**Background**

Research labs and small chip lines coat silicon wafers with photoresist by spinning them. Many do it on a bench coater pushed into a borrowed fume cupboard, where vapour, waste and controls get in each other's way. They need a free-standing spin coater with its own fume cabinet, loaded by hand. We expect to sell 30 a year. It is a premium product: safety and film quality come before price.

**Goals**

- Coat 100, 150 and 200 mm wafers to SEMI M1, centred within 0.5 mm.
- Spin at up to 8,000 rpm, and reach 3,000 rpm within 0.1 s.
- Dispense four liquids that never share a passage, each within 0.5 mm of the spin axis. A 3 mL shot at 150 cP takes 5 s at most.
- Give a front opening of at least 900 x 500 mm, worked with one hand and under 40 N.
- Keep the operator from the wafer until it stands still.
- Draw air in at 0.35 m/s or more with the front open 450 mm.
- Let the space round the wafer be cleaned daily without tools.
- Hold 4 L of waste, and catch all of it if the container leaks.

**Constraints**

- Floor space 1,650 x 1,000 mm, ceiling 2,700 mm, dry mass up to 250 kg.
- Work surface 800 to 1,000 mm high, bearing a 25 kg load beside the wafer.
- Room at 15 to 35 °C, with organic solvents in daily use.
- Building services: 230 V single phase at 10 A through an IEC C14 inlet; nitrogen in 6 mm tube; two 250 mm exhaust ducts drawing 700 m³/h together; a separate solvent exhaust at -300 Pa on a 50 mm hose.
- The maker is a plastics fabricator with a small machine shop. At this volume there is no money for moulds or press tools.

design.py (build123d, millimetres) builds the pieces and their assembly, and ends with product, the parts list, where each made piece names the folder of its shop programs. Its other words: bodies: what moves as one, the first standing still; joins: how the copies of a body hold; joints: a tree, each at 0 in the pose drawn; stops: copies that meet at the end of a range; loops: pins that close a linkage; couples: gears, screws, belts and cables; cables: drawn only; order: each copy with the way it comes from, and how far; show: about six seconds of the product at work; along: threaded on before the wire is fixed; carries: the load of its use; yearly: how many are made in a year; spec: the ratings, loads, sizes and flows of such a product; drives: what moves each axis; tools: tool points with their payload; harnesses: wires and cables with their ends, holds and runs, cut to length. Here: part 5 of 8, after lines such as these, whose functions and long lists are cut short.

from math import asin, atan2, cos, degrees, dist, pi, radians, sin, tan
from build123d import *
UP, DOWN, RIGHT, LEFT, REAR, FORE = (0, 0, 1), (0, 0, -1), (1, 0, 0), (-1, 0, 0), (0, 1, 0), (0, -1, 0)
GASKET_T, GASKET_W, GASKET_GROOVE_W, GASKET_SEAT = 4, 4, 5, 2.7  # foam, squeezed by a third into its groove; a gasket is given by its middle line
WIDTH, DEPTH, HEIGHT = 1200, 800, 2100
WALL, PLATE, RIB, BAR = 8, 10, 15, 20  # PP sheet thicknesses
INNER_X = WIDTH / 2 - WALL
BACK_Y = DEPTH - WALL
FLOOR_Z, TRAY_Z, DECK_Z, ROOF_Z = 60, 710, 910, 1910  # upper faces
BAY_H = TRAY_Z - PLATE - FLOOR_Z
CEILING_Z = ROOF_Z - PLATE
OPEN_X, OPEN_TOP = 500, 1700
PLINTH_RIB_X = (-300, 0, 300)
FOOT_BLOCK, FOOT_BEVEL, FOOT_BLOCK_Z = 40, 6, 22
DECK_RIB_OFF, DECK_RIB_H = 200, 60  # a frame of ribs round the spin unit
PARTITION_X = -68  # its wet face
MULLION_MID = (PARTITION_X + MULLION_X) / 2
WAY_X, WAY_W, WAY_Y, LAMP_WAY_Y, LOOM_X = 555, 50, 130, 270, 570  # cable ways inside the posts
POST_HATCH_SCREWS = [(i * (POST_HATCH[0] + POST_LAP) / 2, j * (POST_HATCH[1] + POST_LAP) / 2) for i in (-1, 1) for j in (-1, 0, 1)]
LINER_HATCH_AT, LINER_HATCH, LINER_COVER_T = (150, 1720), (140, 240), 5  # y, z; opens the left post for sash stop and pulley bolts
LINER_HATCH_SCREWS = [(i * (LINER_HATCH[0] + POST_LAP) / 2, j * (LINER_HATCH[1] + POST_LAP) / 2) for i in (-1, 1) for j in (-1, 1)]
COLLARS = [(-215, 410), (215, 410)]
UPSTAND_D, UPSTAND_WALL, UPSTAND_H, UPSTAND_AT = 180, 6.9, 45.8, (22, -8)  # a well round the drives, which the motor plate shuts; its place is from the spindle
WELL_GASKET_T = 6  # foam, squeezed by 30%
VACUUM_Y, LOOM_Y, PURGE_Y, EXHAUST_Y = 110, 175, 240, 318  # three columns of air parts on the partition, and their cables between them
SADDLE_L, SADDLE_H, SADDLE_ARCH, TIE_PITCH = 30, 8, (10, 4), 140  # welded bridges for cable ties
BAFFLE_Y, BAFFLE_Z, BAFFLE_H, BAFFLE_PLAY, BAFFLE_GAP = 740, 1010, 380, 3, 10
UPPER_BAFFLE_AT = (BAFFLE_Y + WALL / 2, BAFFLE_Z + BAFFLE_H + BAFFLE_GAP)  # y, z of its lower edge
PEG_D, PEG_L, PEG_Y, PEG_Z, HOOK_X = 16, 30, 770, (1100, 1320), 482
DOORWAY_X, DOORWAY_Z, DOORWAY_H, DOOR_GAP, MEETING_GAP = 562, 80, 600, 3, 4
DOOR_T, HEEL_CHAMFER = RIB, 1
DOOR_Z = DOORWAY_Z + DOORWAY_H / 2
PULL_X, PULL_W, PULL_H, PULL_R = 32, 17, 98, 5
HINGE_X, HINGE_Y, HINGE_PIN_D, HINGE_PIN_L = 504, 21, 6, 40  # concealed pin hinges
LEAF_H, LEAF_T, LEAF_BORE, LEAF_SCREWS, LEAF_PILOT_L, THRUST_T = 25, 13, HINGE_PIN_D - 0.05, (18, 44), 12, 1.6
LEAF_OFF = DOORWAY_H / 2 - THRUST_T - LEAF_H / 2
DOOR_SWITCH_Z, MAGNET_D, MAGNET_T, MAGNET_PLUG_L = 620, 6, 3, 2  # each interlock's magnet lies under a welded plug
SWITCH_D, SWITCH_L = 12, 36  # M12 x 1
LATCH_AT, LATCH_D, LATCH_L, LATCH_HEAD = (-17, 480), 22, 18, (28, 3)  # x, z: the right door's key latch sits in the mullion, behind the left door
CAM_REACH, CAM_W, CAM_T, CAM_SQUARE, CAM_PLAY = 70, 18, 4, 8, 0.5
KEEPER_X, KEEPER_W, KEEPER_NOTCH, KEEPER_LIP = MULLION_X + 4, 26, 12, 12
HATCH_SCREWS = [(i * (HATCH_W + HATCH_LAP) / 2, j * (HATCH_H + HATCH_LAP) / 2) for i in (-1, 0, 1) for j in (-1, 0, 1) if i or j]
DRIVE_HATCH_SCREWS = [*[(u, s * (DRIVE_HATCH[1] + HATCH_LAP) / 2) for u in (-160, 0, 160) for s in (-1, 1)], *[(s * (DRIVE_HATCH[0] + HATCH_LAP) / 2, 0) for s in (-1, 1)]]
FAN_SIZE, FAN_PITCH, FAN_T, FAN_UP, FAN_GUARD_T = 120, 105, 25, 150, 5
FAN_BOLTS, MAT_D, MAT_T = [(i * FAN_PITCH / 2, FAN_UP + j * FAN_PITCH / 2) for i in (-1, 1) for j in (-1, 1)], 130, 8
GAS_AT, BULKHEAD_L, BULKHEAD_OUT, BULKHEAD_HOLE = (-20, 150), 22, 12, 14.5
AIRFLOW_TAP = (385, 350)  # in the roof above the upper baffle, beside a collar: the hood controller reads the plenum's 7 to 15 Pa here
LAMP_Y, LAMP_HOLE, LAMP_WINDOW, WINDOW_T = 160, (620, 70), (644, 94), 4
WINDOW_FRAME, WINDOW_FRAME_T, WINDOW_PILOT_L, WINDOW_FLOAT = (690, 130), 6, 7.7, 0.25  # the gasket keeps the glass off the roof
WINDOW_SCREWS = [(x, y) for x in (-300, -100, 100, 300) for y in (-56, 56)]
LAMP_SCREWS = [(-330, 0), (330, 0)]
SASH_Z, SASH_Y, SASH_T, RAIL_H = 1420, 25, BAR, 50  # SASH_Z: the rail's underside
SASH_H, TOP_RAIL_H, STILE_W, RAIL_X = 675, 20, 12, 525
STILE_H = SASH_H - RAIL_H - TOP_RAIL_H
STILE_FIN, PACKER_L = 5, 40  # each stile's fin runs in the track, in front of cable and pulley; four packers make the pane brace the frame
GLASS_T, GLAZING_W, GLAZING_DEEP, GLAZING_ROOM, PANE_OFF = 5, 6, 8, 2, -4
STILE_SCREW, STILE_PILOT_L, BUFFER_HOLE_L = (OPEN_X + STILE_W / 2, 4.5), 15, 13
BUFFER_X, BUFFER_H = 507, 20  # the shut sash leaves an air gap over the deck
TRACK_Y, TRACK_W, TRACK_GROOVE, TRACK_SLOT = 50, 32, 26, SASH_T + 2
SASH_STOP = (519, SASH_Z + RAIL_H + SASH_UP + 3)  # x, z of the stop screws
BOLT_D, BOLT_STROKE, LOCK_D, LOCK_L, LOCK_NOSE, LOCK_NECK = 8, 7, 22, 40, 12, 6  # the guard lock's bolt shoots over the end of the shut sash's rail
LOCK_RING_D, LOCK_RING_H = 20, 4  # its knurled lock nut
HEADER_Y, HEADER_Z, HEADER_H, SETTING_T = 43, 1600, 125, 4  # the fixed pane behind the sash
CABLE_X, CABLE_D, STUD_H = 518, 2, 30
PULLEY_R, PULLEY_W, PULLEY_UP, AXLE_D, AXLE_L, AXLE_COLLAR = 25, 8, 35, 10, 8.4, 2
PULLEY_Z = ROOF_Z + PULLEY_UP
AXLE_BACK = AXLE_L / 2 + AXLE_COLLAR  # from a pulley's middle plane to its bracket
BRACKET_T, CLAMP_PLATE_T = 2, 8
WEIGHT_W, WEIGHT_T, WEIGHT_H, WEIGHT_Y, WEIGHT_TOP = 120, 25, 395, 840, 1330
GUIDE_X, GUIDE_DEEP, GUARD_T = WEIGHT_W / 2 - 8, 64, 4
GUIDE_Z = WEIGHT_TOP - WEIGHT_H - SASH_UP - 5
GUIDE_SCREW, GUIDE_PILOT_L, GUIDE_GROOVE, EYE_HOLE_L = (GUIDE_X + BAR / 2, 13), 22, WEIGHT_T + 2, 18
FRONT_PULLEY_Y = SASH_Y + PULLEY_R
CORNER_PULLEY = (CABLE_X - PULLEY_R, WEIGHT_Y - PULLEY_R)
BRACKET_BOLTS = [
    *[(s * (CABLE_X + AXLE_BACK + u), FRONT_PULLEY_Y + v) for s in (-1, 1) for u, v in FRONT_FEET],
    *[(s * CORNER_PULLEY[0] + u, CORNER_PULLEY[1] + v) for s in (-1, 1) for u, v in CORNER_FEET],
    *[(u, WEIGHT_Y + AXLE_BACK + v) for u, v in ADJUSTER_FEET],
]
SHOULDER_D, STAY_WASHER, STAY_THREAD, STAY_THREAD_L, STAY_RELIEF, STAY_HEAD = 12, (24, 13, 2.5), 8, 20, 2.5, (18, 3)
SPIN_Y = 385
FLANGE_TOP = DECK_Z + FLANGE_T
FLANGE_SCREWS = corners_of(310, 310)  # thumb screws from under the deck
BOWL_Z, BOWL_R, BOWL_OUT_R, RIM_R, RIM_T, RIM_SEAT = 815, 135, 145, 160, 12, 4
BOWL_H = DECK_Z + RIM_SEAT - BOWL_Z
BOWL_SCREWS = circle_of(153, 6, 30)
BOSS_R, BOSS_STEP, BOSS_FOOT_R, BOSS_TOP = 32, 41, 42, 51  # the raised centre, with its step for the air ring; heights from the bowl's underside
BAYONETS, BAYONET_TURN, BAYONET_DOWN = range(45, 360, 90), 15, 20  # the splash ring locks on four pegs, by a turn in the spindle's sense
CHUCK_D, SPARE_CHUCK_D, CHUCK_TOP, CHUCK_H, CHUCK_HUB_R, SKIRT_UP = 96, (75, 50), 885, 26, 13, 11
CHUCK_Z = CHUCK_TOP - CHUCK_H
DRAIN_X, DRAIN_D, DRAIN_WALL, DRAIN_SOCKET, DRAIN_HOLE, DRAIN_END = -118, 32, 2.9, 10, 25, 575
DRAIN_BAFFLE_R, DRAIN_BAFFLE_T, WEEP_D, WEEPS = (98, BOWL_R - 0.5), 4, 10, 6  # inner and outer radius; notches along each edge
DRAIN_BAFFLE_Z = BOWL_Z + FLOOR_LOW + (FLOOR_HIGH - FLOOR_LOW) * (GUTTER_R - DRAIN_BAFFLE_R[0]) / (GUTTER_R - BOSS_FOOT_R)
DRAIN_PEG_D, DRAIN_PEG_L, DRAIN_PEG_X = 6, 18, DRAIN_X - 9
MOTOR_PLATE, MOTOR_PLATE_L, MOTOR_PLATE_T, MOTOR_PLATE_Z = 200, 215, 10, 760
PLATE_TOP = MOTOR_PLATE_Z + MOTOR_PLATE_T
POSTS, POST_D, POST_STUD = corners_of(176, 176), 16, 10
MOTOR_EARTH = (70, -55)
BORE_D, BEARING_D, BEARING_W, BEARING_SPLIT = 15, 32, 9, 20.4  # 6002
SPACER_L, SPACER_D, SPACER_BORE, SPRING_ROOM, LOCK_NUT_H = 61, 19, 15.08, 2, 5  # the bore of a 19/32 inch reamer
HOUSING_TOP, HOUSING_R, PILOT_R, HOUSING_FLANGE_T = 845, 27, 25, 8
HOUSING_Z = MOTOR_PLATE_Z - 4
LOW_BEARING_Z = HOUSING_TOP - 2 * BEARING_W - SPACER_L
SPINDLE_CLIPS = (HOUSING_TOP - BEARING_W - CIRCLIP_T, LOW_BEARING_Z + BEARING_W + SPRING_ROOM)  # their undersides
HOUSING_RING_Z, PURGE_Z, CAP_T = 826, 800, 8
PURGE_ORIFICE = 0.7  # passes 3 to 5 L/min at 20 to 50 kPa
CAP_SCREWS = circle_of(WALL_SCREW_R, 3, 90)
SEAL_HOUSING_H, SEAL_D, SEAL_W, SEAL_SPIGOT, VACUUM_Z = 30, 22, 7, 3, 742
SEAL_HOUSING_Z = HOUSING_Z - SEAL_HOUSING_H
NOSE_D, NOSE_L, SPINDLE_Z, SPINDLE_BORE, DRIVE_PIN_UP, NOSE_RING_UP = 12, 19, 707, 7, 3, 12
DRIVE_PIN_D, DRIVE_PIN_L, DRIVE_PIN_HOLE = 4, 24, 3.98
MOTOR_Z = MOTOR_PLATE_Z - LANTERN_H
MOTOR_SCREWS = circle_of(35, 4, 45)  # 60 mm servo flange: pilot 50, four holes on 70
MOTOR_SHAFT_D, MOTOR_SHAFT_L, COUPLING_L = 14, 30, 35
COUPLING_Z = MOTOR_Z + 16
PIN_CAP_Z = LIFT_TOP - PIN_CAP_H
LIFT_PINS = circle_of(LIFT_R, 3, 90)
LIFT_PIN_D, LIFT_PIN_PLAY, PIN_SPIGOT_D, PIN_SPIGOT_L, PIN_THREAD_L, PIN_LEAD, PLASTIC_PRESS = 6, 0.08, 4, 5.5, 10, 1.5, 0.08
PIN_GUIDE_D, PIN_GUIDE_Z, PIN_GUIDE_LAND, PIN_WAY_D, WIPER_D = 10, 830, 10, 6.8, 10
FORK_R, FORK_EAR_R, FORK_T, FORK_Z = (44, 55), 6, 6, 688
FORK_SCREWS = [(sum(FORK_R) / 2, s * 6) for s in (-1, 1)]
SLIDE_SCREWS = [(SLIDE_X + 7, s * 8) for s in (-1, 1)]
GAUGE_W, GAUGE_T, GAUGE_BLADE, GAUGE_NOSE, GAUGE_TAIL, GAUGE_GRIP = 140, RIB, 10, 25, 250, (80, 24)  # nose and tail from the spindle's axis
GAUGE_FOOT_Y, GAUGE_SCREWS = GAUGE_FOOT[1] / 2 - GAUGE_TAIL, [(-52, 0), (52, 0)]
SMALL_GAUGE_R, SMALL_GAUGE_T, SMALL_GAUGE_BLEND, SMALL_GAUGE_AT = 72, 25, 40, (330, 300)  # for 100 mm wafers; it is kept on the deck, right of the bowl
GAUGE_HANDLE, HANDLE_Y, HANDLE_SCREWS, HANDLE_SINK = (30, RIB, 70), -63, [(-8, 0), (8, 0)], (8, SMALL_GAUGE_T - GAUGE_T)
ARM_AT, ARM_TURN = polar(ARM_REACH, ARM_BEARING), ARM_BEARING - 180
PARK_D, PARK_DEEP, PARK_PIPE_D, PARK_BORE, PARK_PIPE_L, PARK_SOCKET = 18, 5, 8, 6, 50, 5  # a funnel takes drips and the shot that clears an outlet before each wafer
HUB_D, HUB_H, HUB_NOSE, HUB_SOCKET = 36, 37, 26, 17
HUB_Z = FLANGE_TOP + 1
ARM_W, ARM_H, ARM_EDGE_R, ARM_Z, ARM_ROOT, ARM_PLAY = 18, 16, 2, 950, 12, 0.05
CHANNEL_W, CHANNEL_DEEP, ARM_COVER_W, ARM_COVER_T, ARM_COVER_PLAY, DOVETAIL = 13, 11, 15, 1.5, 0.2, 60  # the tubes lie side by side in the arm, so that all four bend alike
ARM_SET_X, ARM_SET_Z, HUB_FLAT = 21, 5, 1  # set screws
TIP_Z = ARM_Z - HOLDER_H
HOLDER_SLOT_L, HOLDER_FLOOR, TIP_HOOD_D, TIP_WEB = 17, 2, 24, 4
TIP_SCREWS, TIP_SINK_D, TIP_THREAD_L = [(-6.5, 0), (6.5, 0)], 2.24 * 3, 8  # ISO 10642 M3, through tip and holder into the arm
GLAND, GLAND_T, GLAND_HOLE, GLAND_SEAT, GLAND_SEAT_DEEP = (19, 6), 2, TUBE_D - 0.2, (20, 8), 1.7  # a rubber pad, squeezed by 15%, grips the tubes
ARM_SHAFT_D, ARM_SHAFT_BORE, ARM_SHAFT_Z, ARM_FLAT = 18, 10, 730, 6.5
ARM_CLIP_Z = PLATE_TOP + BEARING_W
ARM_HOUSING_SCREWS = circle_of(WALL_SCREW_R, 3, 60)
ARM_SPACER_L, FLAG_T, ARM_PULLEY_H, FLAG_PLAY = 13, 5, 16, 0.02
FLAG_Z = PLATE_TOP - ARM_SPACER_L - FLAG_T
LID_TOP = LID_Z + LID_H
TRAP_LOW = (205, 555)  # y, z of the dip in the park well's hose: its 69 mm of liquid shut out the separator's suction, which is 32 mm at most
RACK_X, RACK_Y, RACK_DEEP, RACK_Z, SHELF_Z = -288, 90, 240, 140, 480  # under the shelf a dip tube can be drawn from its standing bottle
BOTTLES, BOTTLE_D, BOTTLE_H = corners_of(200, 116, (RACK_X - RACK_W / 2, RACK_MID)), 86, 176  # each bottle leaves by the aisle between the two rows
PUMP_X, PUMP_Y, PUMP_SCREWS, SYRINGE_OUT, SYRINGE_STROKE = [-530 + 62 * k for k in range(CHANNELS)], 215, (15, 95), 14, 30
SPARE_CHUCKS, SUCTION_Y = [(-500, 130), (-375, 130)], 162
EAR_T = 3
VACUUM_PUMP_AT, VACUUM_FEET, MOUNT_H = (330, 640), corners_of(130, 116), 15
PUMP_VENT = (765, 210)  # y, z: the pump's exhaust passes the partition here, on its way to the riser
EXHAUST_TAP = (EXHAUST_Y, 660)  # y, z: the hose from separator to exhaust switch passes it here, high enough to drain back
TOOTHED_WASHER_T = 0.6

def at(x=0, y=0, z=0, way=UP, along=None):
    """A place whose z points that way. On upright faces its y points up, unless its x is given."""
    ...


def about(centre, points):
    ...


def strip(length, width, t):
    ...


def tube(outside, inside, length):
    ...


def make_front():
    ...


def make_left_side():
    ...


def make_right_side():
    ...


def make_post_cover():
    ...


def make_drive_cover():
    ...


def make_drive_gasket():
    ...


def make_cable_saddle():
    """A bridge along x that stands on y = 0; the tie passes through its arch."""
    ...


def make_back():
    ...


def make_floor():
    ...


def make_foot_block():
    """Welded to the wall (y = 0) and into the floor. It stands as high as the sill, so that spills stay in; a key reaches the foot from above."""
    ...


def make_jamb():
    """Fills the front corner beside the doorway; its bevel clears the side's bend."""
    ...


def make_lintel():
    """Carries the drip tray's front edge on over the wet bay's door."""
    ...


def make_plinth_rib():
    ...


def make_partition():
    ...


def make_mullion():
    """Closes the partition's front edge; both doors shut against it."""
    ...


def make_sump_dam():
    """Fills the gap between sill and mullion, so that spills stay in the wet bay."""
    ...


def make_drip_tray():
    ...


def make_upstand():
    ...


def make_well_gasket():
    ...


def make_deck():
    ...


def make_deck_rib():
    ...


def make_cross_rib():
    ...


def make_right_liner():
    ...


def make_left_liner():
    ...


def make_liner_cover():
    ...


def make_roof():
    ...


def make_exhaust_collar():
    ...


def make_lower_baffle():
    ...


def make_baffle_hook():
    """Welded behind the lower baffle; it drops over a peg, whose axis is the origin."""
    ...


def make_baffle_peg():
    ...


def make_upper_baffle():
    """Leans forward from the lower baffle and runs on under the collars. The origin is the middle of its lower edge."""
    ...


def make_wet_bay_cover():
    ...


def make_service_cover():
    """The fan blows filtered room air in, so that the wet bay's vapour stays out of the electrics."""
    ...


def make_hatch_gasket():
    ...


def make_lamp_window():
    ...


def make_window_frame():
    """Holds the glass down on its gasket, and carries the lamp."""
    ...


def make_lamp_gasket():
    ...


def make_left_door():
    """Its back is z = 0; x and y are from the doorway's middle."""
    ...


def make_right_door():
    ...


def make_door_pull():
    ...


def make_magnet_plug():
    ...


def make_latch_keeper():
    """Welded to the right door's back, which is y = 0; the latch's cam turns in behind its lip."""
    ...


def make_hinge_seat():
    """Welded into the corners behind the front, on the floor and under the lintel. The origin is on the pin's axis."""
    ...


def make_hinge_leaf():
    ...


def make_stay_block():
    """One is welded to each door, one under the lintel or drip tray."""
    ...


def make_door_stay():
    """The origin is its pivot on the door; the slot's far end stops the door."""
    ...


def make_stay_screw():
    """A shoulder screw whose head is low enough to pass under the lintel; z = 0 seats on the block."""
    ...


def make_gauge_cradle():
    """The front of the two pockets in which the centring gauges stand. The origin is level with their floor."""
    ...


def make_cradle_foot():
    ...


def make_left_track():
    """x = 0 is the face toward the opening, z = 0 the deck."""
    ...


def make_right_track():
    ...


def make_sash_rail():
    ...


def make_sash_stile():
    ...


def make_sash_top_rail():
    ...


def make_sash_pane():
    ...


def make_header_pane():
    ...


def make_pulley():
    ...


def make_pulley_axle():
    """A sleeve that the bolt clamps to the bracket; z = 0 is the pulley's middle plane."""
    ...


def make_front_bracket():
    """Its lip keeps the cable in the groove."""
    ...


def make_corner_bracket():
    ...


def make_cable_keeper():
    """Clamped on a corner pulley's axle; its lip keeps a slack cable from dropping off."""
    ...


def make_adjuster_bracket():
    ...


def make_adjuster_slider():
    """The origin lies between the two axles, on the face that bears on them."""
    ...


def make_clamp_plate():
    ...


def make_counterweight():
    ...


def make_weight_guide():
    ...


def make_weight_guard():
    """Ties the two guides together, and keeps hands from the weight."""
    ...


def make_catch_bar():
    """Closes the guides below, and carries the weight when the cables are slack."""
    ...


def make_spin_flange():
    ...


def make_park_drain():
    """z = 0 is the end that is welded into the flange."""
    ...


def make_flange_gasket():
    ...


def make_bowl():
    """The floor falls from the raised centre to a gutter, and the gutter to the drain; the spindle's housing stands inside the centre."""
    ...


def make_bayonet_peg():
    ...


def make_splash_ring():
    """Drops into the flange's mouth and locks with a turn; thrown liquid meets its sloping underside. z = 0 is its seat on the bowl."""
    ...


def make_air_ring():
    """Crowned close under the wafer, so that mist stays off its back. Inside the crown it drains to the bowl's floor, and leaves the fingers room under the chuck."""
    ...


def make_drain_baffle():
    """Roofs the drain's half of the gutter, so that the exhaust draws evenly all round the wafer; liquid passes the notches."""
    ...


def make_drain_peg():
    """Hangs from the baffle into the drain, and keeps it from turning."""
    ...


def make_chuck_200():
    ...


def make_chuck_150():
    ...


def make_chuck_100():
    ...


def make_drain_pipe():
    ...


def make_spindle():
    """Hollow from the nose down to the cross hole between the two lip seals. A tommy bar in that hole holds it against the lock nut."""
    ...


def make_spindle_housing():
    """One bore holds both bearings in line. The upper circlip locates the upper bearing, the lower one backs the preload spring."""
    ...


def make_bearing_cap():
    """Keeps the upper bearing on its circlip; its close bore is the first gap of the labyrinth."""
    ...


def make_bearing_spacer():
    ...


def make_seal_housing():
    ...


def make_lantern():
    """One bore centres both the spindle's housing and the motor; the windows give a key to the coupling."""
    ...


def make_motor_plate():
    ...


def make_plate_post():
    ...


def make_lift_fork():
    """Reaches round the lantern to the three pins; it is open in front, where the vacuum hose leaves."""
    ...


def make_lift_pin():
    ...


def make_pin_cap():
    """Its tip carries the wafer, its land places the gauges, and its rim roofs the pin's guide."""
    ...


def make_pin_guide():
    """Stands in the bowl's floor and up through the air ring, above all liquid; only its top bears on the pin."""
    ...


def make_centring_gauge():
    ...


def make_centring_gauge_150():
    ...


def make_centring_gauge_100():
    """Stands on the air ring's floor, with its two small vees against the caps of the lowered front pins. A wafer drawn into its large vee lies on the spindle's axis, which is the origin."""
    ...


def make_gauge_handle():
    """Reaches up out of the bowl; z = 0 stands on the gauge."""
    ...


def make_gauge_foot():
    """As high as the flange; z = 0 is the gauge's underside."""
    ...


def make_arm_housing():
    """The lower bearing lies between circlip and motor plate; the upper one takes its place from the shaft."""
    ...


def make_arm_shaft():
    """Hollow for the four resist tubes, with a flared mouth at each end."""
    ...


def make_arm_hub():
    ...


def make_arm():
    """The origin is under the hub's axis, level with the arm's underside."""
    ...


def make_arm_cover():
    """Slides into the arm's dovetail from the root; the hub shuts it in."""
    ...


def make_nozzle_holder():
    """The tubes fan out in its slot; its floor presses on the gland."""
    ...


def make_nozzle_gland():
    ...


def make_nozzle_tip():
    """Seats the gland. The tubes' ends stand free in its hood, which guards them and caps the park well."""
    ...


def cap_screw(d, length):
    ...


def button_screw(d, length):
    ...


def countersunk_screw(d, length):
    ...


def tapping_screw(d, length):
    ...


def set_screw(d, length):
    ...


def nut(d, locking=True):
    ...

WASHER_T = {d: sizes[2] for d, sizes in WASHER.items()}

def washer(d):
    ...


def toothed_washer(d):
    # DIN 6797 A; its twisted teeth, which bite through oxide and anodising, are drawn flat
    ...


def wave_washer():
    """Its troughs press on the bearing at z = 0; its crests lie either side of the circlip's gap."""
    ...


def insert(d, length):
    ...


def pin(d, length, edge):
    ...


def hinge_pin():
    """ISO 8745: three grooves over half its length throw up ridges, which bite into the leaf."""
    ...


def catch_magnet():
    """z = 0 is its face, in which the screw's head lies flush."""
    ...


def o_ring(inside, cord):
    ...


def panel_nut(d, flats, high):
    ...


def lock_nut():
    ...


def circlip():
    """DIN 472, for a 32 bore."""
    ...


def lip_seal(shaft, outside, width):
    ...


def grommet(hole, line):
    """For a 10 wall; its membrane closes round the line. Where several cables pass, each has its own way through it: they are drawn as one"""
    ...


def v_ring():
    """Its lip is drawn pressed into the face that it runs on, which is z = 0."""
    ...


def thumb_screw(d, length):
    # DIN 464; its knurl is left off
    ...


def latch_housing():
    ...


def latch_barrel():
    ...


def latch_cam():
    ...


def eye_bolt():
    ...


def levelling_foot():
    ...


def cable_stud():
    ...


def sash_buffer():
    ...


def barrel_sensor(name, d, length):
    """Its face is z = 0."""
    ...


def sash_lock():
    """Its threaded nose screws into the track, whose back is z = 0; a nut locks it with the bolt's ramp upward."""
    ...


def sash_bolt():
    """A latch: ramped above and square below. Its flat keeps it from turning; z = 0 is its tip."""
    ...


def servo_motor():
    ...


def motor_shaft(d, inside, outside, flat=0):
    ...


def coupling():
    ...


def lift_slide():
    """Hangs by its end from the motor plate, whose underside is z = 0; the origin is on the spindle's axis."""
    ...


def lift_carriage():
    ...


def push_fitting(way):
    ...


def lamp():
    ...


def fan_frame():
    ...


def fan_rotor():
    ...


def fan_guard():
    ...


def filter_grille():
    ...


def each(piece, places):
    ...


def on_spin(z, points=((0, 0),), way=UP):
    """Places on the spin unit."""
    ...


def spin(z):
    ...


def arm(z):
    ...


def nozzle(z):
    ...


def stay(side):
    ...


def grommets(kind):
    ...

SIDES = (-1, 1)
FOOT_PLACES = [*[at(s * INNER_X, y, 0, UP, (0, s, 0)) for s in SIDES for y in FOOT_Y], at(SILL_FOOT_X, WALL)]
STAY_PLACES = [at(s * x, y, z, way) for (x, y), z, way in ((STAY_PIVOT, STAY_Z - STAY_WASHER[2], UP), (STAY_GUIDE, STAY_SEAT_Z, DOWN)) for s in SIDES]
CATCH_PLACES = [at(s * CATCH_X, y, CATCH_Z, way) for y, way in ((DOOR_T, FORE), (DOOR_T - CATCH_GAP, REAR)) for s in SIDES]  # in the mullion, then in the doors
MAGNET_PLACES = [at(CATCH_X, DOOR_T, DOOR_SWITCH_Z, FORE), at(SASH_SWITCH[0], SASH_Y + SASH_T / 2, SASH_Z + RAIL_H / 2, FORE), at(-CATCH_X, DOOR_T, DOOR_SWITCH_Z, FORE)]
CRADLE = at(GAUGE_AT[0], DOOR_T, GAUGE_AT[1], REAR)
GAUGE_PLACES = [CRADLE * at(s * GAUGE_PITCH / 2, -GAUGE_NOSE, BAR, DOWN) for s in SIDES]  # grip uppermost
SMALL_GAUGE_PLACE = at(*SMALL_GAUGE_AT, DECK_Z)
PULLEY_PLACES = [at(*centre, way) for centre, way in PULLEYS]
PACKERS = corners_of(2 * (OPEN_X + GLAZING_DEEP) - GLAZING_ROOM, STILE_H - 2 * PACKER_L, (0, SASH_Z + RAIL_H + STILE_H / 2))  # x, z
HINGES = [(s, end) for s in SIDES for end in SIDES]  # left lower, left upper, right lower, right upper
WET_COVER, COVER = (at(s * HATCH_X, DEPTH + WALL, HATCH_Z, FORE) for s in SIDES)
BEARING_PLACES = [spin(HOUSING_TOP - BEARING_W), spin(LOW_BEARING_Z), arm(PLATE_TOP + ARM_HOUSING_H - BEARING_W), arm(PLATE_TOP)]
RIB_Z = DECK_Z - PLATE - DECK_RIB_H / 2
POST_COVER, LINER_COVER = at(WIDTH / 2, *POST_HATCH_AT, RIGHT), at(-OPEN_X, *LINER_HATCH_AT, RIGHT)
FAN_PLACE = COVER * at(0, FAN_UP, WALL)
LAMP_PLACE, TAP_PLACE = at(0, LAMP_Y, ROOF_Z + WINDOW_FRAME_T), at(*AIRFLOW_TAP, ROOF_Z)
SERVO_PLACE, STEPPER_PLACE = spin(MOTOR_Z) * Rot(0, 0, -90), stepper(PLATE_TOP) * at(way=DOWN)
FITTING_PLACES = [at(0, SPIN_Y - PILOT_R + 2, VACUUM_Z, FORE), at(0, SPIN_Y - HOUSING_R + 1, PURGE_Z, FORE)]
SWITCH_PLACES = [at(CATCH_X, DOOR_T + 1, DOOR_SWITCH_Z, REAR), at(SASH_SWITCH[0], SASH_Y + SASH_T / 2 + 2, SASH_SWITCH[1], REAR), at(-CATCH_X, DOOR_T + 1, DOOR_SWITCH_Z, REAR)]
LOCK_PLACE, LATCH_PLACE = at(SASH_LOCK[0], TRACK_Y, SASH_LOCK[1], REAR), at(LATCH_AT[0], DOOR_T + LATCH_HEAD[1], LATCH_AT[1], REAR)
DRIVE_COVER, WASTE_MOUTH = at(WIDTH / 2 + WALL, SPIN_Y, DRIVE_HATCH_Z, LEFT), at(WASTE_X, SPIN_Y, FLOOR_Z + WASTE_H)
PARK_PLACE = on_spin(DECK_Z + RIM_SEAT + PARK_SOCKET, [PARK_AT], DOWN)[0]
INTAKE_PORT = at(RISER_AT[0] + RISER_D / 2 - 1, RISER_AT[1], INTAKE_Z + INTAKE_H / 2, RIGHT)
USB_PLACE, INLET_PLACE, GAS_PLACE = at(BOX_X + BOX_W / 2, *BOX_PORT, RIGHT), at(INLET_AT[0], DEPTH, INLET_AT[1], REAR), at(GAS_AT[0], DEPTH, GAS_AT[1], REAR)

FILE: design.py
SYRINGE_PLACES, CAP_PLACES = [at(x, PUMP_Y, SHELF_Z) for x in PUMP_X], [at(x, y, FLOOR_Z + BOTTLE_H) for x, y in BOTTLES]
VACUUM_PUMP_PLACE = at(*VACUUM_PUMP_AT, FLOOR_Z + RIB + MOUNT_H, UP, LEFT)
VENT_PLACE, SENSE_PLACE = (at(PARTITION_X + PLATE, *place, RIGHT) for place in (PUMP_VENT, EXHAUST_TAP))
BULKHEADS = [(GAS_PLACE, WALL), (TAP_PLACE, PLATE), (VENT_PLACE, PLATE), (SENSE_PLACE, PLATE)]  # each with its wall's thickness

# The faces that carry cable saddles: the piece, the face's coordinate, and the way that it looks
SADDLE_FACES = {
    "floor": ("Floor-1", FLOOR_Z, UP), "dry": ("Partition-1", PARTITION_X + PLATE, RIGHT), "wet": ("Partition-1", PARTITION_X, LEFT), "tray": ("Drip tray-1", TRAY_Z - PLATE, DOWN),
    "side": ("Right side-1", INNER_X, LEFT), "post": ("Right liner-1", OPEN_X + WALL, RIGHT), "roof": ("Roof-1", ROOF_Z, UP), "back": ("Back-1", BACK_Y, FORE),
    "front rib": ("Deck rib-1", SPIN_Y - DECK_RIB_OFF - RIB / 2, FORE),
    "rear rib": ("Deck rib-2", SPIN_Y + DECK_RIB_OFF - RIB / 2, FORE), "cross rib": ("Cross rib-2", RIB_Z - DECK_RIB_H / 2, DOWN),
    "shelf": ("Separator shelf-1", LID_TOP + RIB, UP),
}
# Each line's saddles in turn: the face, the two other coordinates, the way that the line runs, and its thickness there.
SADDLE_LINES = {
    "valves": [*[("tray", 380, y, FORE, 15) for y in (320, 240)], *[("tray", x, LOOM_Y, LEFT, 15) for x in (310, 190, 70)],
               ("dry", LOOM_Y, 635, DOWN, 10), ("dry", LOOM_Y, 550, DOWN, 8), ("dry", LOOM_Y, 425, DOWN, 4)],
    "rear": [("tray", 435, 470, REAR, 9), *[("tray", x, 530, LEFT, 8) for x in (335, 230, 125, 20)], ("dry", 490, 590, DOWN, 8)],
    "fan": [("tray", 420, y, REAR, 4) for y in (580, 670)],
    "level": [("wet", 450, 400, DOWN, 4)],
    "arm": [("cross rib", DECK_RIB_OFF, 400, REAR, 8), ("rear rib", 30, 855, LEFT, 4)],
    "post": [("side", 320, 570, FORE, 15), ("side", 210, 590, FORE, 16), ("side", WAY_Y, 790, UP, 16), *[("post", 150, z, UP, 10) for z in (1060, 1150, 1270, 1390)]],
    "keys": [("front rib", x, 860, LEFT, 6) for x in range(OPEN_X, -OPEN_X, -TIE_PITCH)],
    "lamp": [("floor", 470, 340, FORE, 6), ("floor", 530, LAMP_WAY_Y, RIGHT, 6), *[("side", LAMP_WAY_Y, z, UP, 6) for z in (150, 275, 400, 525, 650)]],
    "lamp post": [*[("post", LAMP_WAY_Y, z, UP, 6) for z in range(DECK_Z + 80, CEILING_Z, TIE_PITCH)], ("roof", 440, 210, LEFT, 6)],
    "supply": [*[("floor", 442, y, REAR, 7) for y in (430, 570)], ("floor", 520, 660, RIGHT, 8), *[("side", 660, z, UP, 8) for z in (160, 305, 450)]],
    "pump": [("floor", 408, 430, REAR, 6), ("floor", 385, 520, REAR, 6)],
    "vacuum": [*[("dry", y, 100, REAR, 6) for y in (180, 310, 440)], *[("floor", x, 500, RIGHT, 6) for x in (40, 170)]],
    "gas": [*[("dry", y, GAS_AT[1], FORE, 6) for y in (640, 500, 360)], ("dry", PURGE_Y, 600, UP, 6)],
    "resist": [("shelf", DRAIN_X - 55, SPIN_Y + 35, REAR, 8)],
    "airflow": [("roof", 490, AIRFLOW_TAP[1], RIGHT, 6), ("post", WAY_Y, 1770, DOWN, 6)],
    "vent": [("back", x, PUMP_VENT[1], LEFT, 6) for x in (155, 60)],
    "wet vent": [("back", x, 120, LEFT, 6) for x in (-210, -340)],
    "chuck": [("wet", 190, 680, FORE, 6)],
    "earth": [("tray", 160, 290, LEFT, 4)],
    "home": [("rear rib", -100, 855, LEFT, 4)],
    "trap": [("wet", TRAP_LOW[0] - 50, TRAP_LOW[1] + 55, DOWN, PARK_PIPE_D), ("wet", *TRAP_LOW, REAR, PARK_PIPE_D)],
}


def saddle(face, a, b, along, thick):
    """The piece that it is welded to, its foot, the way that it stands, the way that the line runs, and the line's middle."""
    wall, level, way = SADDLE_FACES[face]
    foot = [a, b]
    foot.insert([abs(v) for v in way].index(1), level)
    return wall, Vector(foot), Vector(way), Vector(along), Vector(foot) + Vector(way) * (SADDLE_H + thick / 2)


SADDLES = {f"{line} {k}": saddle(*entry) for line, entries in SADDLE_LINES.items() for k, entry in enumerate(entries, 1)}

if __name__ == "__main__":
    assembly = Compound(children=[
        # ---- shell
        at(0, 0, FLOOR_Z - PLATE) * make_floor(),  # Floor-1
        *each(make_plinth_rib(), [at(x - RIB / 2, DEPTH / 2, (FLOOR_Z - PLATE) / 2, RIGHT) for x in PLINTH_RIB_X]),  # Plinth rib
        *each(make_foot_block(), [place * at(z=FOOT_BLOCK_Z) for place in FOOT_PLACES]),  # Foot block
        *each(levelling_foot(), [place * at(y=FOOT_BLOCK / 2) for place in FOOT_PLACES]),  # Levelling foot
        at(0, WALL, 0, FORE) * make_front(),  # Front-1
        *each(make_jamb(), [at(s * INNER_X, WALL, FLOOR_Z + BAY_H / 2, (0, 0, -s), (-s, 0, 0)) for s in SIDES]),  # Jamb
        at(0, 0, TRAY_Z - PLATE) * make_lintel(),  # Lintel-1
        at(-WIDTH / 2) * make_left_side(),  # Left side-1
        at(WIDTH / 2) * make_right_side(),  # Right side-1
        at(0, DEPTH, 0, FORE) * make_back(),  # Back-1
        at(PARTITION_X, 0, FLOOR_Z, RIGHT) * make_partition(),  # Partition-1
        at(0, DOOR_T + PLATE, FLOOR_Z, FORE) * make_mullion(),  # Mullion-1
        at(MULLION_MID, (WALL + DOOR_T) / 2, FLOOR_Z) * make_sump_dam(),  # Sump dam-1
        at(0, 0, TRAY_Z - PLATE) * make_drip_tray(),  # Drip tray-1
        *each(make_upstand(), on_spin(TRAY_Z, [UPSTAND_AT])),  # Upstand
        *each(make_well_gasket(), on_spin(MOTOR_PLATE_Z - WELL_GASKET_T, [UPSTAND_AT])),  # Well gasket
        at(0, 0, DECK_Z - PLATE) * make_deck(),  # Deck-1
        *each(make_deck_rib(), [at(0, SPIN_Y + s * DECK_RIB_OFF + RIB / 2, RIB_Z, FORE) for s in SIDES]),  # Deck rib
        *each(make_cross_rib(), [at(s * DECK_RIB_OFF - RIB / 2, SPIN_Y, RIB_Z, RIGHT) for s in SIDES]),  # Cross rib
        at(-OPEN_X - WALL, 0, DECK_Z, RIGHT) * make_left_liner(),  # Left liner-1
        at(OPEN_X, 0, DECK_Z, RIGHT) * make_right_liner(),  # Right liner-1
        LINER_COVER * make_liner_cover(),  # Liner cover-1
        *each(insert(5, 8), [LINER_COVER * at(u, v) for u, v in LINER_HATCH_SCREWS]),  # Liner cover insert
        *each(button_screw(5, 12), [LINER_COVER * at(u, v, LINER_COVER_T) for u, v in LINER_HATCH_SCREWS]),  # Liner cover screw
        at(0, 0, CEILING_Z) * make_roof(),  # Roof-1
        *each(make_exhaust_collar(), [at(x, y, CEILING_Z) for x, y in COLLARS]),  # Exhaust collar
        at(0, BAFFLE_Y + WALL, BAFFLE_Z + BAFFLE_H / 2, FORE) * make_lower_baffle(),  # Lower baffle-1
        *each(make_baffle_hook(), [at(x, PEG_Y, z, RIGHT) for x in (-HOOK_X - WALL, HOOK_X) for z in PEG_Z]),  # Baffle hook
        *each(make_baffle_peg(), [at(s * (OPEN_X + WALL), PEG_Y, z, (-s, 0, 0)) for s in SIDES for z in PEG_Z]),  # Baffle peg
        at(0, *UPPER_BAFFLE_AT) * make_upper_baffle(),  # Upper baffle-1
        *grommets("Grommet"),  # Grommet
        *grommets("Pair grommet"),  # Pair grommet
        *grommets("Loom grommet"),  # Loom grommet
        *each(make_cable_saddle(), [Plane(foot, along, along.cross(way)).location for _, foot, way, along, _ in SADDLES.values()]),  # Cable saddle
        POST_COVER * make_post_cover(),  # Post cover-1
        *each(insert(5, 8), [POST_COVER * at(u, v) for u, v in POST_HATCH_SCREWS]),  # Post cover insert
        *each(button_screw(5, 16), [POST_COVER * at(u, v, WALL) for u, v in POST_HATCH_SCREWS]),  # Post cover screw
        DRIVE_COVER * make_drive_cover(),  # Drive cover-1
        DRIVE_COVER * at(z=WALL - GASKET_SEAT) * make_drive_gasket(),  # Drive gasket-1
        *each(insert(5, 8), [DRIVE_COVER * at(u, v, WALL, DOWN) for u, v in DRIVE_HATCH_SCREWS]),  # Drive cover insert
        *each(button_screw(5, 16), [DRIVE_COVER * at(u, v, 0, DOWN) for u, v in DRIVE_HATCH_SCREWS]),  # Drive cover screw
        COVER * make_service_cover(),  # Service cover-1
        WET_COVER * make_wet_bay_cover(),  # Wet bay cover-1
        *each(make_hatch_gasket(), [cover * at(z=WALL - GASKET_SEAT) for cover in (WET_COVER, COVER)]),  # Hatch gasket
        *each(insert(5, 8), [cover * at(u, v, WALL, DOWN) for cover in (WET_COVER, COVER) for u, v in HATCH_SCREWS]),  # Cover insert
        *each(button_screw(5, 16), [cover * at(u, v, 0, DOWN) for cover in (WET_COVER, COVER) for u, v in HATCH_SCREWS]),  # Cover screw
        FAN_PLACE * fan_frame(),  # Fan frame-1
        FAN_PLACE * fan_rotor(),  # Fan rotor-1
        COVER * at(0, FAN_UP, WALL + FAN_T) * fan_guard(),  # Fan guard-1
        COVER * at(0, FAN_UP, 0, DOWN) * filter_grille(),  # Filter grille-1
        COVER * at(0, FAN_UP, 0, DOWN) * pin(MAT_D - 1, MAT_T, 0.5),  # Filter mat-1
        *each(cap_screw(4, 50), [COVER * at(u, v, WALL + FAN_T + FAN_GUARD_T) for u, v in FAN_BOLTS]),  # Fan screw
        *each(nut(4), [COVER * at(u, v, -EAR_T, DOWN) for u, v in FAN_BOLTS]),  # Fan nut
        at(0, LAMP_Y, ROOF_Z - GASKET_SEAT) * make_lamp_gasket(),  # Lamp gasket-1
        at(0, LAMP_Y, ROOF_Z + WINDOW_FLOAT) * make_lamp_window(),  # Lamp window-1
        at(0, LAMP_Y, ROOF_Z) * make_window_frame(),  # Window frame-1
        *each(tapping_screw(3.5, 13), [LAMP_PLACE * at(x, y) for x, y in WINDOW_SCREWS]),  # Window screw
        LAMP_PLACE * lamp(),  # Lamp-1
        *each(tapping_screw(3.5, 16), [LAMP_PLACE * at(x, y, EAR_T) for x, y in LAMP_SCREWS]),  # Lamp screw
        # ---- doors
        at(0, DOOR_T, DOOR_Z, FORE) * make_left_door(),  # Left door-1
        at(0, DOOR_T, DOOR_Z, FORE) * make_right_door(),  # Right door-1
        *each(make_door_pull(), [at(s * PULL_X, DOOR_T, DOOR_Z, FORE) for s in SIDES]),  # Door pull
        *each(make_hinge_seat(), [at(s * HINGE_X, HINGE_Y, DOOR_Z + end * (DOORWAY_H + BAR) / 2 - BAR / 2) for s, end in HINGES]),  # Hinge seat
        *each(make_hinge_leaf(), [at(s * HINGE_X, HINGE_Y, DOOR_Z + end * LEAF_OFF, (0, 0, -s), (-s, 0, 0)) for s, end in HINGES]),  # Hinge leaf
        *each(tapping_screw(4.2, 22), [at(s * (HINGE_X - u), DOOR_T + LEAF_T, DOOR_Z + end * LEAF_OFF, REAR) for s, end in HINGES for u in LEAF_SCREWS]),  # Hinge screw
        *each(hinge_pin(), [at(s * HINGE_X, HINGE_Y, DOOR_Z + end * (LEAF_OFF - LEAF_H / 2), (0, 0, end)) for s, end in HINGES]),  # Hinge pin
        *each(washer(6), [at(s * HINGE_X, HINGE_Y, DOORWAY_Z) for s in SIDES]),  # Hinge washer
        *each(make_stay_block(), STAY_PLACES),  # Stay block
        *each(tube(*STAY_WASHER), STAY_PLACES),  # Stay washer
        *each(make_stay_screw(), STAY_PLACES),  # Stay screw
        *each(make_door_stay(), [stay(s) for s in SIDES]),  # Door stay
        CRADLE * make_cradle_foot(),  # Cradle foot-1
        CRADLE * at(z=BAR) * make_gauge_cradle(),  # Gauge cradle-1
        GAUGE_PLACES[0] * make_centring_gauge(),  # Centring gauge-1
        GAUGE_PLACES[1] * make_centring_gauge_150(),  # Centring gauge 150-1
        SMALL_GAUGE_PLACE * make_centring_gauge_100(),  # Centring gauge 100-1
        SMALL_GAUGE_PLACE * at(y=HANDLE_Y, z=SMALL_GAUGE_T) * make_gauge_handle(),  # Gauge handle-1
        *each(make_gauge_foot(), [place * at(y=GAUGE_FOOT_Y) for place in GAUGE_PLACES]),  # Gauge foot
        *each(tapping_screw(3.5, 32), [*[place * at(x, GAUGE_FOOT_Y + y, GAUGE_T) for place in GAUGE_PLACES for x, y in GAUGE_SCREWS],
                                        *[SMALL_GAUGE_PLACE * at(x, HANDLE_Y + y, HANDLE_SINK[1], DOWN) for x, y in HANDLE_SCREWS]]),  # Gauge screw
        LATCH_PLACE * latch_housing(),  # Latch housing-1
        LATCH_PLACE * latch_barrel(),  # Latch barrel-1
        LATCH_PLACE * at(z=LATCH_L) * latch_cam(),  # Latch cam-1
        LATCH_PLACE * at(z=LATCH_L + CAM_T) * button_screw(6, 10),  # Latch screw-1
        LATCH_PLACE * at(z=PLATE - LATCH_HEAD[1]) * panel_nut(LATCH_D, 27, 4),  # Latch nut-1
        at(KEEPER_X, DOOR_T, LATCH_AT[1]) * make_latch_keeper(),  # Latch keeper-1
        *each(catch_magnet(), CATCH_PLACES),  # Catch magnet
        *each(countersunk_screw(3, 10), CATCH_PLACES),  # Catch screw
        *each(pin(MAGNET_D, MAGNET_T, 0.2), [place * at(z=MAGNET_PLUG_L) for place in MAGNET_PLACES]),  # Switch magnet
        *each(make_magnet_plug(), MAGNET_PLACES),  # Magnet plug
        *each(barrel_sensor("Interlock switch", SWITCH_D, SWITCH_L), SWITCH_PLACES),  # Interlock switch
        *each(panel_nut(SWITCH_D, 17, 4), [at(place.position.X, y, place.position.Z, REAR) for place, y in zip(SWITCH_PLACES, (DOOR_T + PLATE, TRACK_Y, DOOR_T + PLATE))]),  # Switch nut
        LOCK_PLACE * sash_lock(),  # Sash lock-1
        LOCK_PLACE * at(z=-LOCK_NOSE - 1) * sash_bolt(),  # Sash bolt-1
        LOCK_PLACE * tube(LOCK_RING_D, SWITCH_D, LOCK_RING_H),  # Sash lock nut-1
        # ---- sash and balance
        at(-OPEN_X, 0, DECK_Z) * make_left_track(),  # Left track-1
        at(OPEN_X, 0, DECK_Z) * make_right_track(),  # Right track-1
        at(0, SASH_Y, SASH_Z) * make_sash_rail(),  # Sash rail-1
        *each(make_sash_stile(), [at(s * OPEN_X, SASH_Y, SASH_Z + RAIL_H + STILE_H / 2, (0, 0, s), (s, 0, 0)) for s in SIDES]),  # Sash stile
        at(0, SASH_Y, SASH_Z + SASH_H - TOP_RAIL_H) * make_sash_top_rail(),  # Sash top rail-1
        *each(tapping_screw(3.5, 32), [at(s * STILE_SCREW[0], SASH_Y + STILE_SCREW[1], SASH_Z + SASH_H) for s in SIDES]),  # Stile screw
        at(0, SASH_Y + PANE_OFF + GLASS_T / 2, SASH_Z + RAIL_H - GLAZING_DEEP, FORE) * make_sash_pane(),  # Sash pane-1
        *each(strip(GLAZING_ROOM, GLASS_T, PACKER_L), [at(x, SASH_Y + PANE_OFF, z - PACKER_L / 2) for x, z in PACKERS]),  # Pane packer
        at(0, HEADER_Y + GLASS_T / 2, HEADER_Z, FORE) * make_header_pane(),  # Header pane-1
        *each(strip(GLAZING_DEEP, GLASS_T, SETTING_T), [at(s * (OPEN_X + GLAZING_DEEP / 2), HEADER_Y, HEADER_Z - SETTING_T) for s in SIDES]),  # Setting block
        *each(sash_buffer(), [at(s * BUFFER_X, SASH_Y, SASH_Z) for s in SIDES]),  # Sash buffer
        *each(cap_screw(6, 20), [at(s * SASH_STOP[0], TRACK_Y, SASH_STOP[1], REAR) for s in SIDES]),  # Sash stop screw
        *each(cable_stud(), [at(s * CABLE_X, SASH_Y, SASH_Z + RAIL_H) for s in SIDES]),  # Cable stud
        *each(washer(4), [at(s * CABLE_X, SASH_Y, SASH_Z, DOWN) for s in SIDES]),  # Stud washer
        *each(nut(4), [at(s * CABLE_X, SASH_Y, SASH_Z - WASHER_T[4], DOWN) for s in SIDES]),  # Stud nut
        *each(make_pulley(), PULLEY_PLACES),  # Pulley
        *each(make_pulley_axle(), PULLEY_PLACES),  # Pulley axle
        *each(washer(6), [place * at(z=AXLE_L / 2) for place in PULLEY_PLACES[:2]]),  # Axle washer
        *each(make_cable_keeper(), [place * at(z=AXLE_L / 2, along=(s, 1, 0)) for place, s in zip(PULLEY_PLACES[2:4], SIDES)]),  # Cable keeper
        *each(button_screw(6, 25), [place * at(z=AXLE_L / 2 + t) for place, t in zip(PULLEY_PLACES, [WASHER_T[6]] * 2 + [BRACKET_T] * 2)]),  # Axle screw
        *each(nut(6), [place * at(z=-AXLE_BACK - BRACKET_T, way=DOWN) for place in PULLEY_PLACES[:4]]),  # Axle nut
        *each(button_screw(6, 25), [place * at(z=AXLE_L / 2 + BRACKET_T) for place in PULLEY_PLACES[4:]]),  # Adjuster screw
        *each(make_front_bracket(), [at(s * (CABLE_X + AXLE_BACK), FRONT_PULLEY_Y, ROOF_Z, UP, (s, 0, 0)) for s in SIDES]),  # Front bracket
        *each(make_corner_bracket(), [at(s * CORNER_PULLEY[0], CORNER_PULLEY[1], ROOF_Z) for s in SIDES]),  # Corner bracket
        at(0, WEIGHT_Y + AXLE_BACK, ROOF_Z) * make_adjuster_bracket(),  # Adjuster bracket-1
        at(0, WEIGHT_Y - AXLE_L / 2, PULLEY_Z) * make_adjuster_slider(),  # Adjuster slider-1
        at(0, WEIGHT_Y + AXLE_BACK + BRACKET_T, PULLEY_Z, REAR) * make_clamp_plate(),  # Clamp plate-1
        *each(cap_screw(5, 20), [at(x, y, ROOF_Z + BRACKET_T) for x, y in BRACKET_BOLTS]),  # Bracket screw
        *each(washer(5), [at(x, y, CEILING_Z, DOWN) for x, y in BRACKET_BOLTS]),  # Bracket washer
        *each(nut(5), [at(x, y, CEILING_Z - WASHER_T[5], DOWN) for x, y in BRACKET_BOLTS]),  # Bracket nut
        at(0, WEIGHT_Y, WEIGHT_TOP) * make_counterweight(),  # Counterweight-1
        at(0, WEIGHT_Y, WEIGHT_TOP) * eye_bolt(),  # Eye bolt-1
        *each(make_weight_guide(), [at(s * GUIDE_X, DEPTH, (GUIDE_Z + CEILING_Z) / 2, (0, 0, s), (s, 0, 0)) for s in SIDES]),  # Weight guide
        at(0, DEPTH + GUIDE_DEEP, (GUIDE_Z + CEILING_Z) / 2, REAR) * make_weight_guard(),  # Weight guard-1
        at(0, DEPTH, GUIDE_Z - BAR) * make_catch_bar(),  # Catch bar-1
        *each(tapping_screw(4.8, 38), [at(s * GUIDE_SCREW[0], DEPTH + GUIDE_SCREW[1], GUIDE_Z - BAR, DOWN) for s in SIDES]),  # Catch bar screw
        # ---- bowl
        spin(DECK_Z + GASKET_SEAT - GASKET_T) * make_flange_gasket(),  # Flange gasket-1
        spin(DECK_Z) * make_spin_flange(),  # Spin flange-1
        *each(insert(6, 10), on_spin(DECK_Z, FLANGE_SCREWS, DOWN)),  # Flange insert
        *each(thumb_screw(6, 20), on_spin(DECK_Z - PLATE, FLANGE_SCREWS, DOWN)),  # Flange screw
        PARK_PLACE * make_park_drain(),  # Park drain-1
        spin(BOWL_Z) * make_bowl(),  # Bowl-1
        spin(BOWL_Z + BOWL_H - 1.15) * o_ring(285, 3),  # Bowl O-ring-1
        *each(insert(5, 10), on_spin(BOWL_Z + BOWL_H, BOWL_SCREWS, DOWN)),  # Bowl insert
        *each(washer(5), on_spin(BOWL_Z + BOWL_H - RIM_T, BOWL_SCREWS, DOWN)),  # Bowl washer

        *each(cap_screw(5, 20), on_spin(BOWL_Z + BOWL_H - RIM_T - WASHER_T[5], BOWL_SCREWS, DOWN)),  # Bowl screw
        spin(BOWL_Z + BOWL_H) * make_splash_ring(),  # Splash ring-1
        *each(make_bayonet_peg(), [spin(BOWL_Z + BOWL_H - BAYONET_DOWN) * Rot(0, 0, angle) * at(BOWL_OUT_R, way=LEFT) for angle in BAYONETS]),  # Bayonet peg
        spin(BOWL_Z + BOSS_STEP) * make_air_ring(),  # Air ring-1
        spin(DRAIN_BAFFLE_Z) * make_drain_baffle(),  # Drain baffle-1
        at(DRAIN_PEG_X, SPIN_Y, DRAIN_BAFFLE_Z + DRAIN_BAFFLE_T, DOWN) * make_drain_peg(),  # Drain peg-1
        at(DRAIN_X, SPIN_Y, DRAIN_END) * make_drain_pipe(),  # Drain pipe-1
        # ---- spindle
        spin(CHUCK_Z) * make_chuck_200(),  # Chuck 200-1
        at(*SPARE_CHUCKS[0], SHELF_Z - SKIRT_UP) * make_chuck_150(),  # Chuck 150-1
        at(*SPARE_CHUCKS[1], SHELF_Z - SKIRT_UP) * make_chuck_100(),  # Chuck 100-1
        spin(SPINDLE_Z) * make_spindle(),  # Spindle-1
        at(-DRIVE_PIN_L / 2, SPIN_Y, CHUCK_Z + DRIVE_PIN_UP, RIGHT) * pin(DRIVE_PIN_D, DRIVE_PIN_L, 0.4),  # Drive pin-1
        spin(CHUCK_Z + NOSE_RING_UP) * o_ring(9, 1.5),  # Chuck O-ring-1
        spin(HOUSING_Z) * make_spindle_housing(),  # Spindle housing-1
        spin(HOUSING_RING_Z) * o_ring(50, 2.5),  # Housing O-ring-1
        *each(tube(BEARING_SPLIT, BORE_D, BEARING_W), BEARING_PLACES),  # Bearing inner ring
        *each(tube(BEARING_D, BEARING_SPLIT + 0.6, BEARING_W), BEARING_PLACES),  # Bearing outer ring
        *each(make_bearing_spacer(), [spin(LOW_BEARING_Z + BEARING_W), arm(PLATE_TOP + BEARING_W)]),  # Bearing spacer
        *each(circlip(), [*map(spin, SPINDLE_CLIPS), arm(ARM_CLIP_Z)]),  # Circlip
        spin(LOW_BEARING_Z + BEARING_W) * wave_washer(),  # Preload spring-1
        spin(LOW_BEARING_Z - LOCK_NUT_H) * panel_nut(BORE_D, 19, LOCK_NUT_H),  # Spindle nut-1
        arm(FLAG_Z - ARM_PULLEY_H - LOCK_NUT_H) * lock_nut(),  # Lock nut-1
        spin(HOUSING_TOP) * make_bearing_cap(),  # Bearing cap-1
        *each(cap_screw(3, 16), on_spin(HOUSING_TOP + CAP_T, CAP_SCREWS)),  # Cap screw
        spin(SEAL_HOUSING_Z) * make_seal_housing(),  # Seal housing-1
        *each(lip_seal(NOSE_D, SEAL_D, SEAL_W), [spin(HOUSING_Z + SEAL_SPIGOT - SEAL_W), at(0, SPIN_Y, SEAL_HOUSING_Z + SEAL_W, DOWN)]),  # Vacuum seal
        *each(cap_screw(3, 35), on_spin(SEAL_HOUSING_Z, CAP_SCREWS, DOWN)),  # Seal housing screw
        *each(push_fitting(2.6), [FITTING_PLACES[0], INTAKE_PORT]),  # Push fitting
        FITTING_PLACES[1] * push_fitting(PURGE_ORIFICE),  # Purge orifice-1
        spin(MOTOR_PLATE_Z) * make_motor_plate(),  # Motor plate-1
        *each(make_plate_post(), on_spin(PLATE_TOP, POSTS)),  # Plate post
        *each(insert(6, 10), on_spin(BOWL_Z, POSTS, DOWN)),  # Post insert
        *each(cap_screw(6, 20), on_spin(MOTOR_PLATE_Z, POSTS, DOWN)),  # Post screw
        *each(toothed_washer(4), on_spin(MOTOR_PLATE_Z, [MOTOR_EARTH], DOWN)),  # Earth screw washer
        *each(button_screw(4, 8), on_spin(MOTOR_PLATE_Z - TOOTHED_WASHER_T, [MOTOR_EARTH], DOWN)),  # Earth screw
        spin(MOTOR_Z) * make_lantern(),  # Lantern-1
        *each(cap_screw(5, 30), on_spin(PLATE_TOP + HOUSING_FLANGE_T, MOTOR_SCREWS)),  # Lantern screw
        spin(COUPLING_Z) * coupling(),  # Coupling-1
        SERVO_PLACE * servo_motor(),  # Servo motor-1
        spin(MOTOR_Z) * motor_shaft(MOTOR_SHAFT_D, 20, MOTOR_SHAFT_L),  # Servo shaft-1
        *each(cap_screw(5, 20), on_spin(MOTOR_Z - 8, MOTOR_SCREWS, DOWN)),  # Motor screw
        # ---- wafer lift
        spin(MOTOR_PLATE_Z) * lift_slide(),  # Lift slide-1
        spin(FORK_Z) * lift_carriage(),  # Lift carriage-1
        *each(cap_screw(4, 16), on_spin(PLATE_TOP, SLIDE_SCREWS)),  # Slide screw
        spin(FORK_Z) * make_lift_fork(),  # Lift fork-1
        *each(cap_screw(3, 12), on_spin(FORK_Z + FORK_T, FORK_SCREWS) + on_spin(FORK_Z, LIFT_PINS, DOWN)),  # Fork screw
        *each(make_lift_pin(), on_spin(FORK_Z + FORK_T, LIFT_PINS)),  # Lift pin
        *each(make_pin_cap(), on_spin(PIN_CAP_Z, LIFT_PINS)),  # Pin cap
        *each(make_pin_guide(), on_spin(PIN_GUIDE_Z, LIFT_PINS)),  # Pin guide
        *each(grommet(WIPER_D, LIFT_PIN_D - 0.2), on_spin(MOTOR_PLATE_Z, LIFT_PINS)),  # Pin wiper
        # ---- dispense arm
        arm(HUB_Z) * make_arm_hub(),  # Arm hub-1
        arm(HUB_Z) * at(0, ARM_SHAFT_D / 2 - HUB_FLAT + 8, HUB_SOCKET / 2, REAR) * set_screw(6, 8),  # Hub set screw-1
        arm(ARM_Z) * make_arm(),  # Arm-1
        arm(ARM_Z) * at(ARM_SET_X, ARM_W / 2 + 5, ARM_SET_Z, REAR) * set_screw(4, 5),  # Arm set screw-1
        arm(ARM_Z + ARM_H - ARM_COVER_T) * make_arm_cover(),  # Arm cover-1
        nozzle(ARM_Z) * make_nozzle_holder(),  # Nozzle holder-1
        nozzle(TIP_Z - GLAND_SEAT_DEEP) * make_nozzle_gland(),  # Nozzle gland-1
        nozzle(TIP_Z) * make_nozzle_tip(),  # Nozzle tip-1
        *each(countersunk_screw(3, 20), [nozzle(TIP_Z - TIP_WEB) * at(x, y, 0, DOWN) for x, y in TIP_SCREWS]),  # Tip screw
        arm(ARM_SHAFT_Z) * make_arm_shaft(),  # Arm shaft-1
        arm(FLANGE_TOP) * v_ring(),  # Arm seal-1
        *each(make_arm_housing(), on_spin(PLATE_TOP, [ARM_AT])),  # Arm housing
        *each(button_screw(4, 20), on_spin(MOTOR_PLATE_Z, about(ARM_AT, ARM_HOUSING_SCREWS), DOWN)),  # Arm housing screw
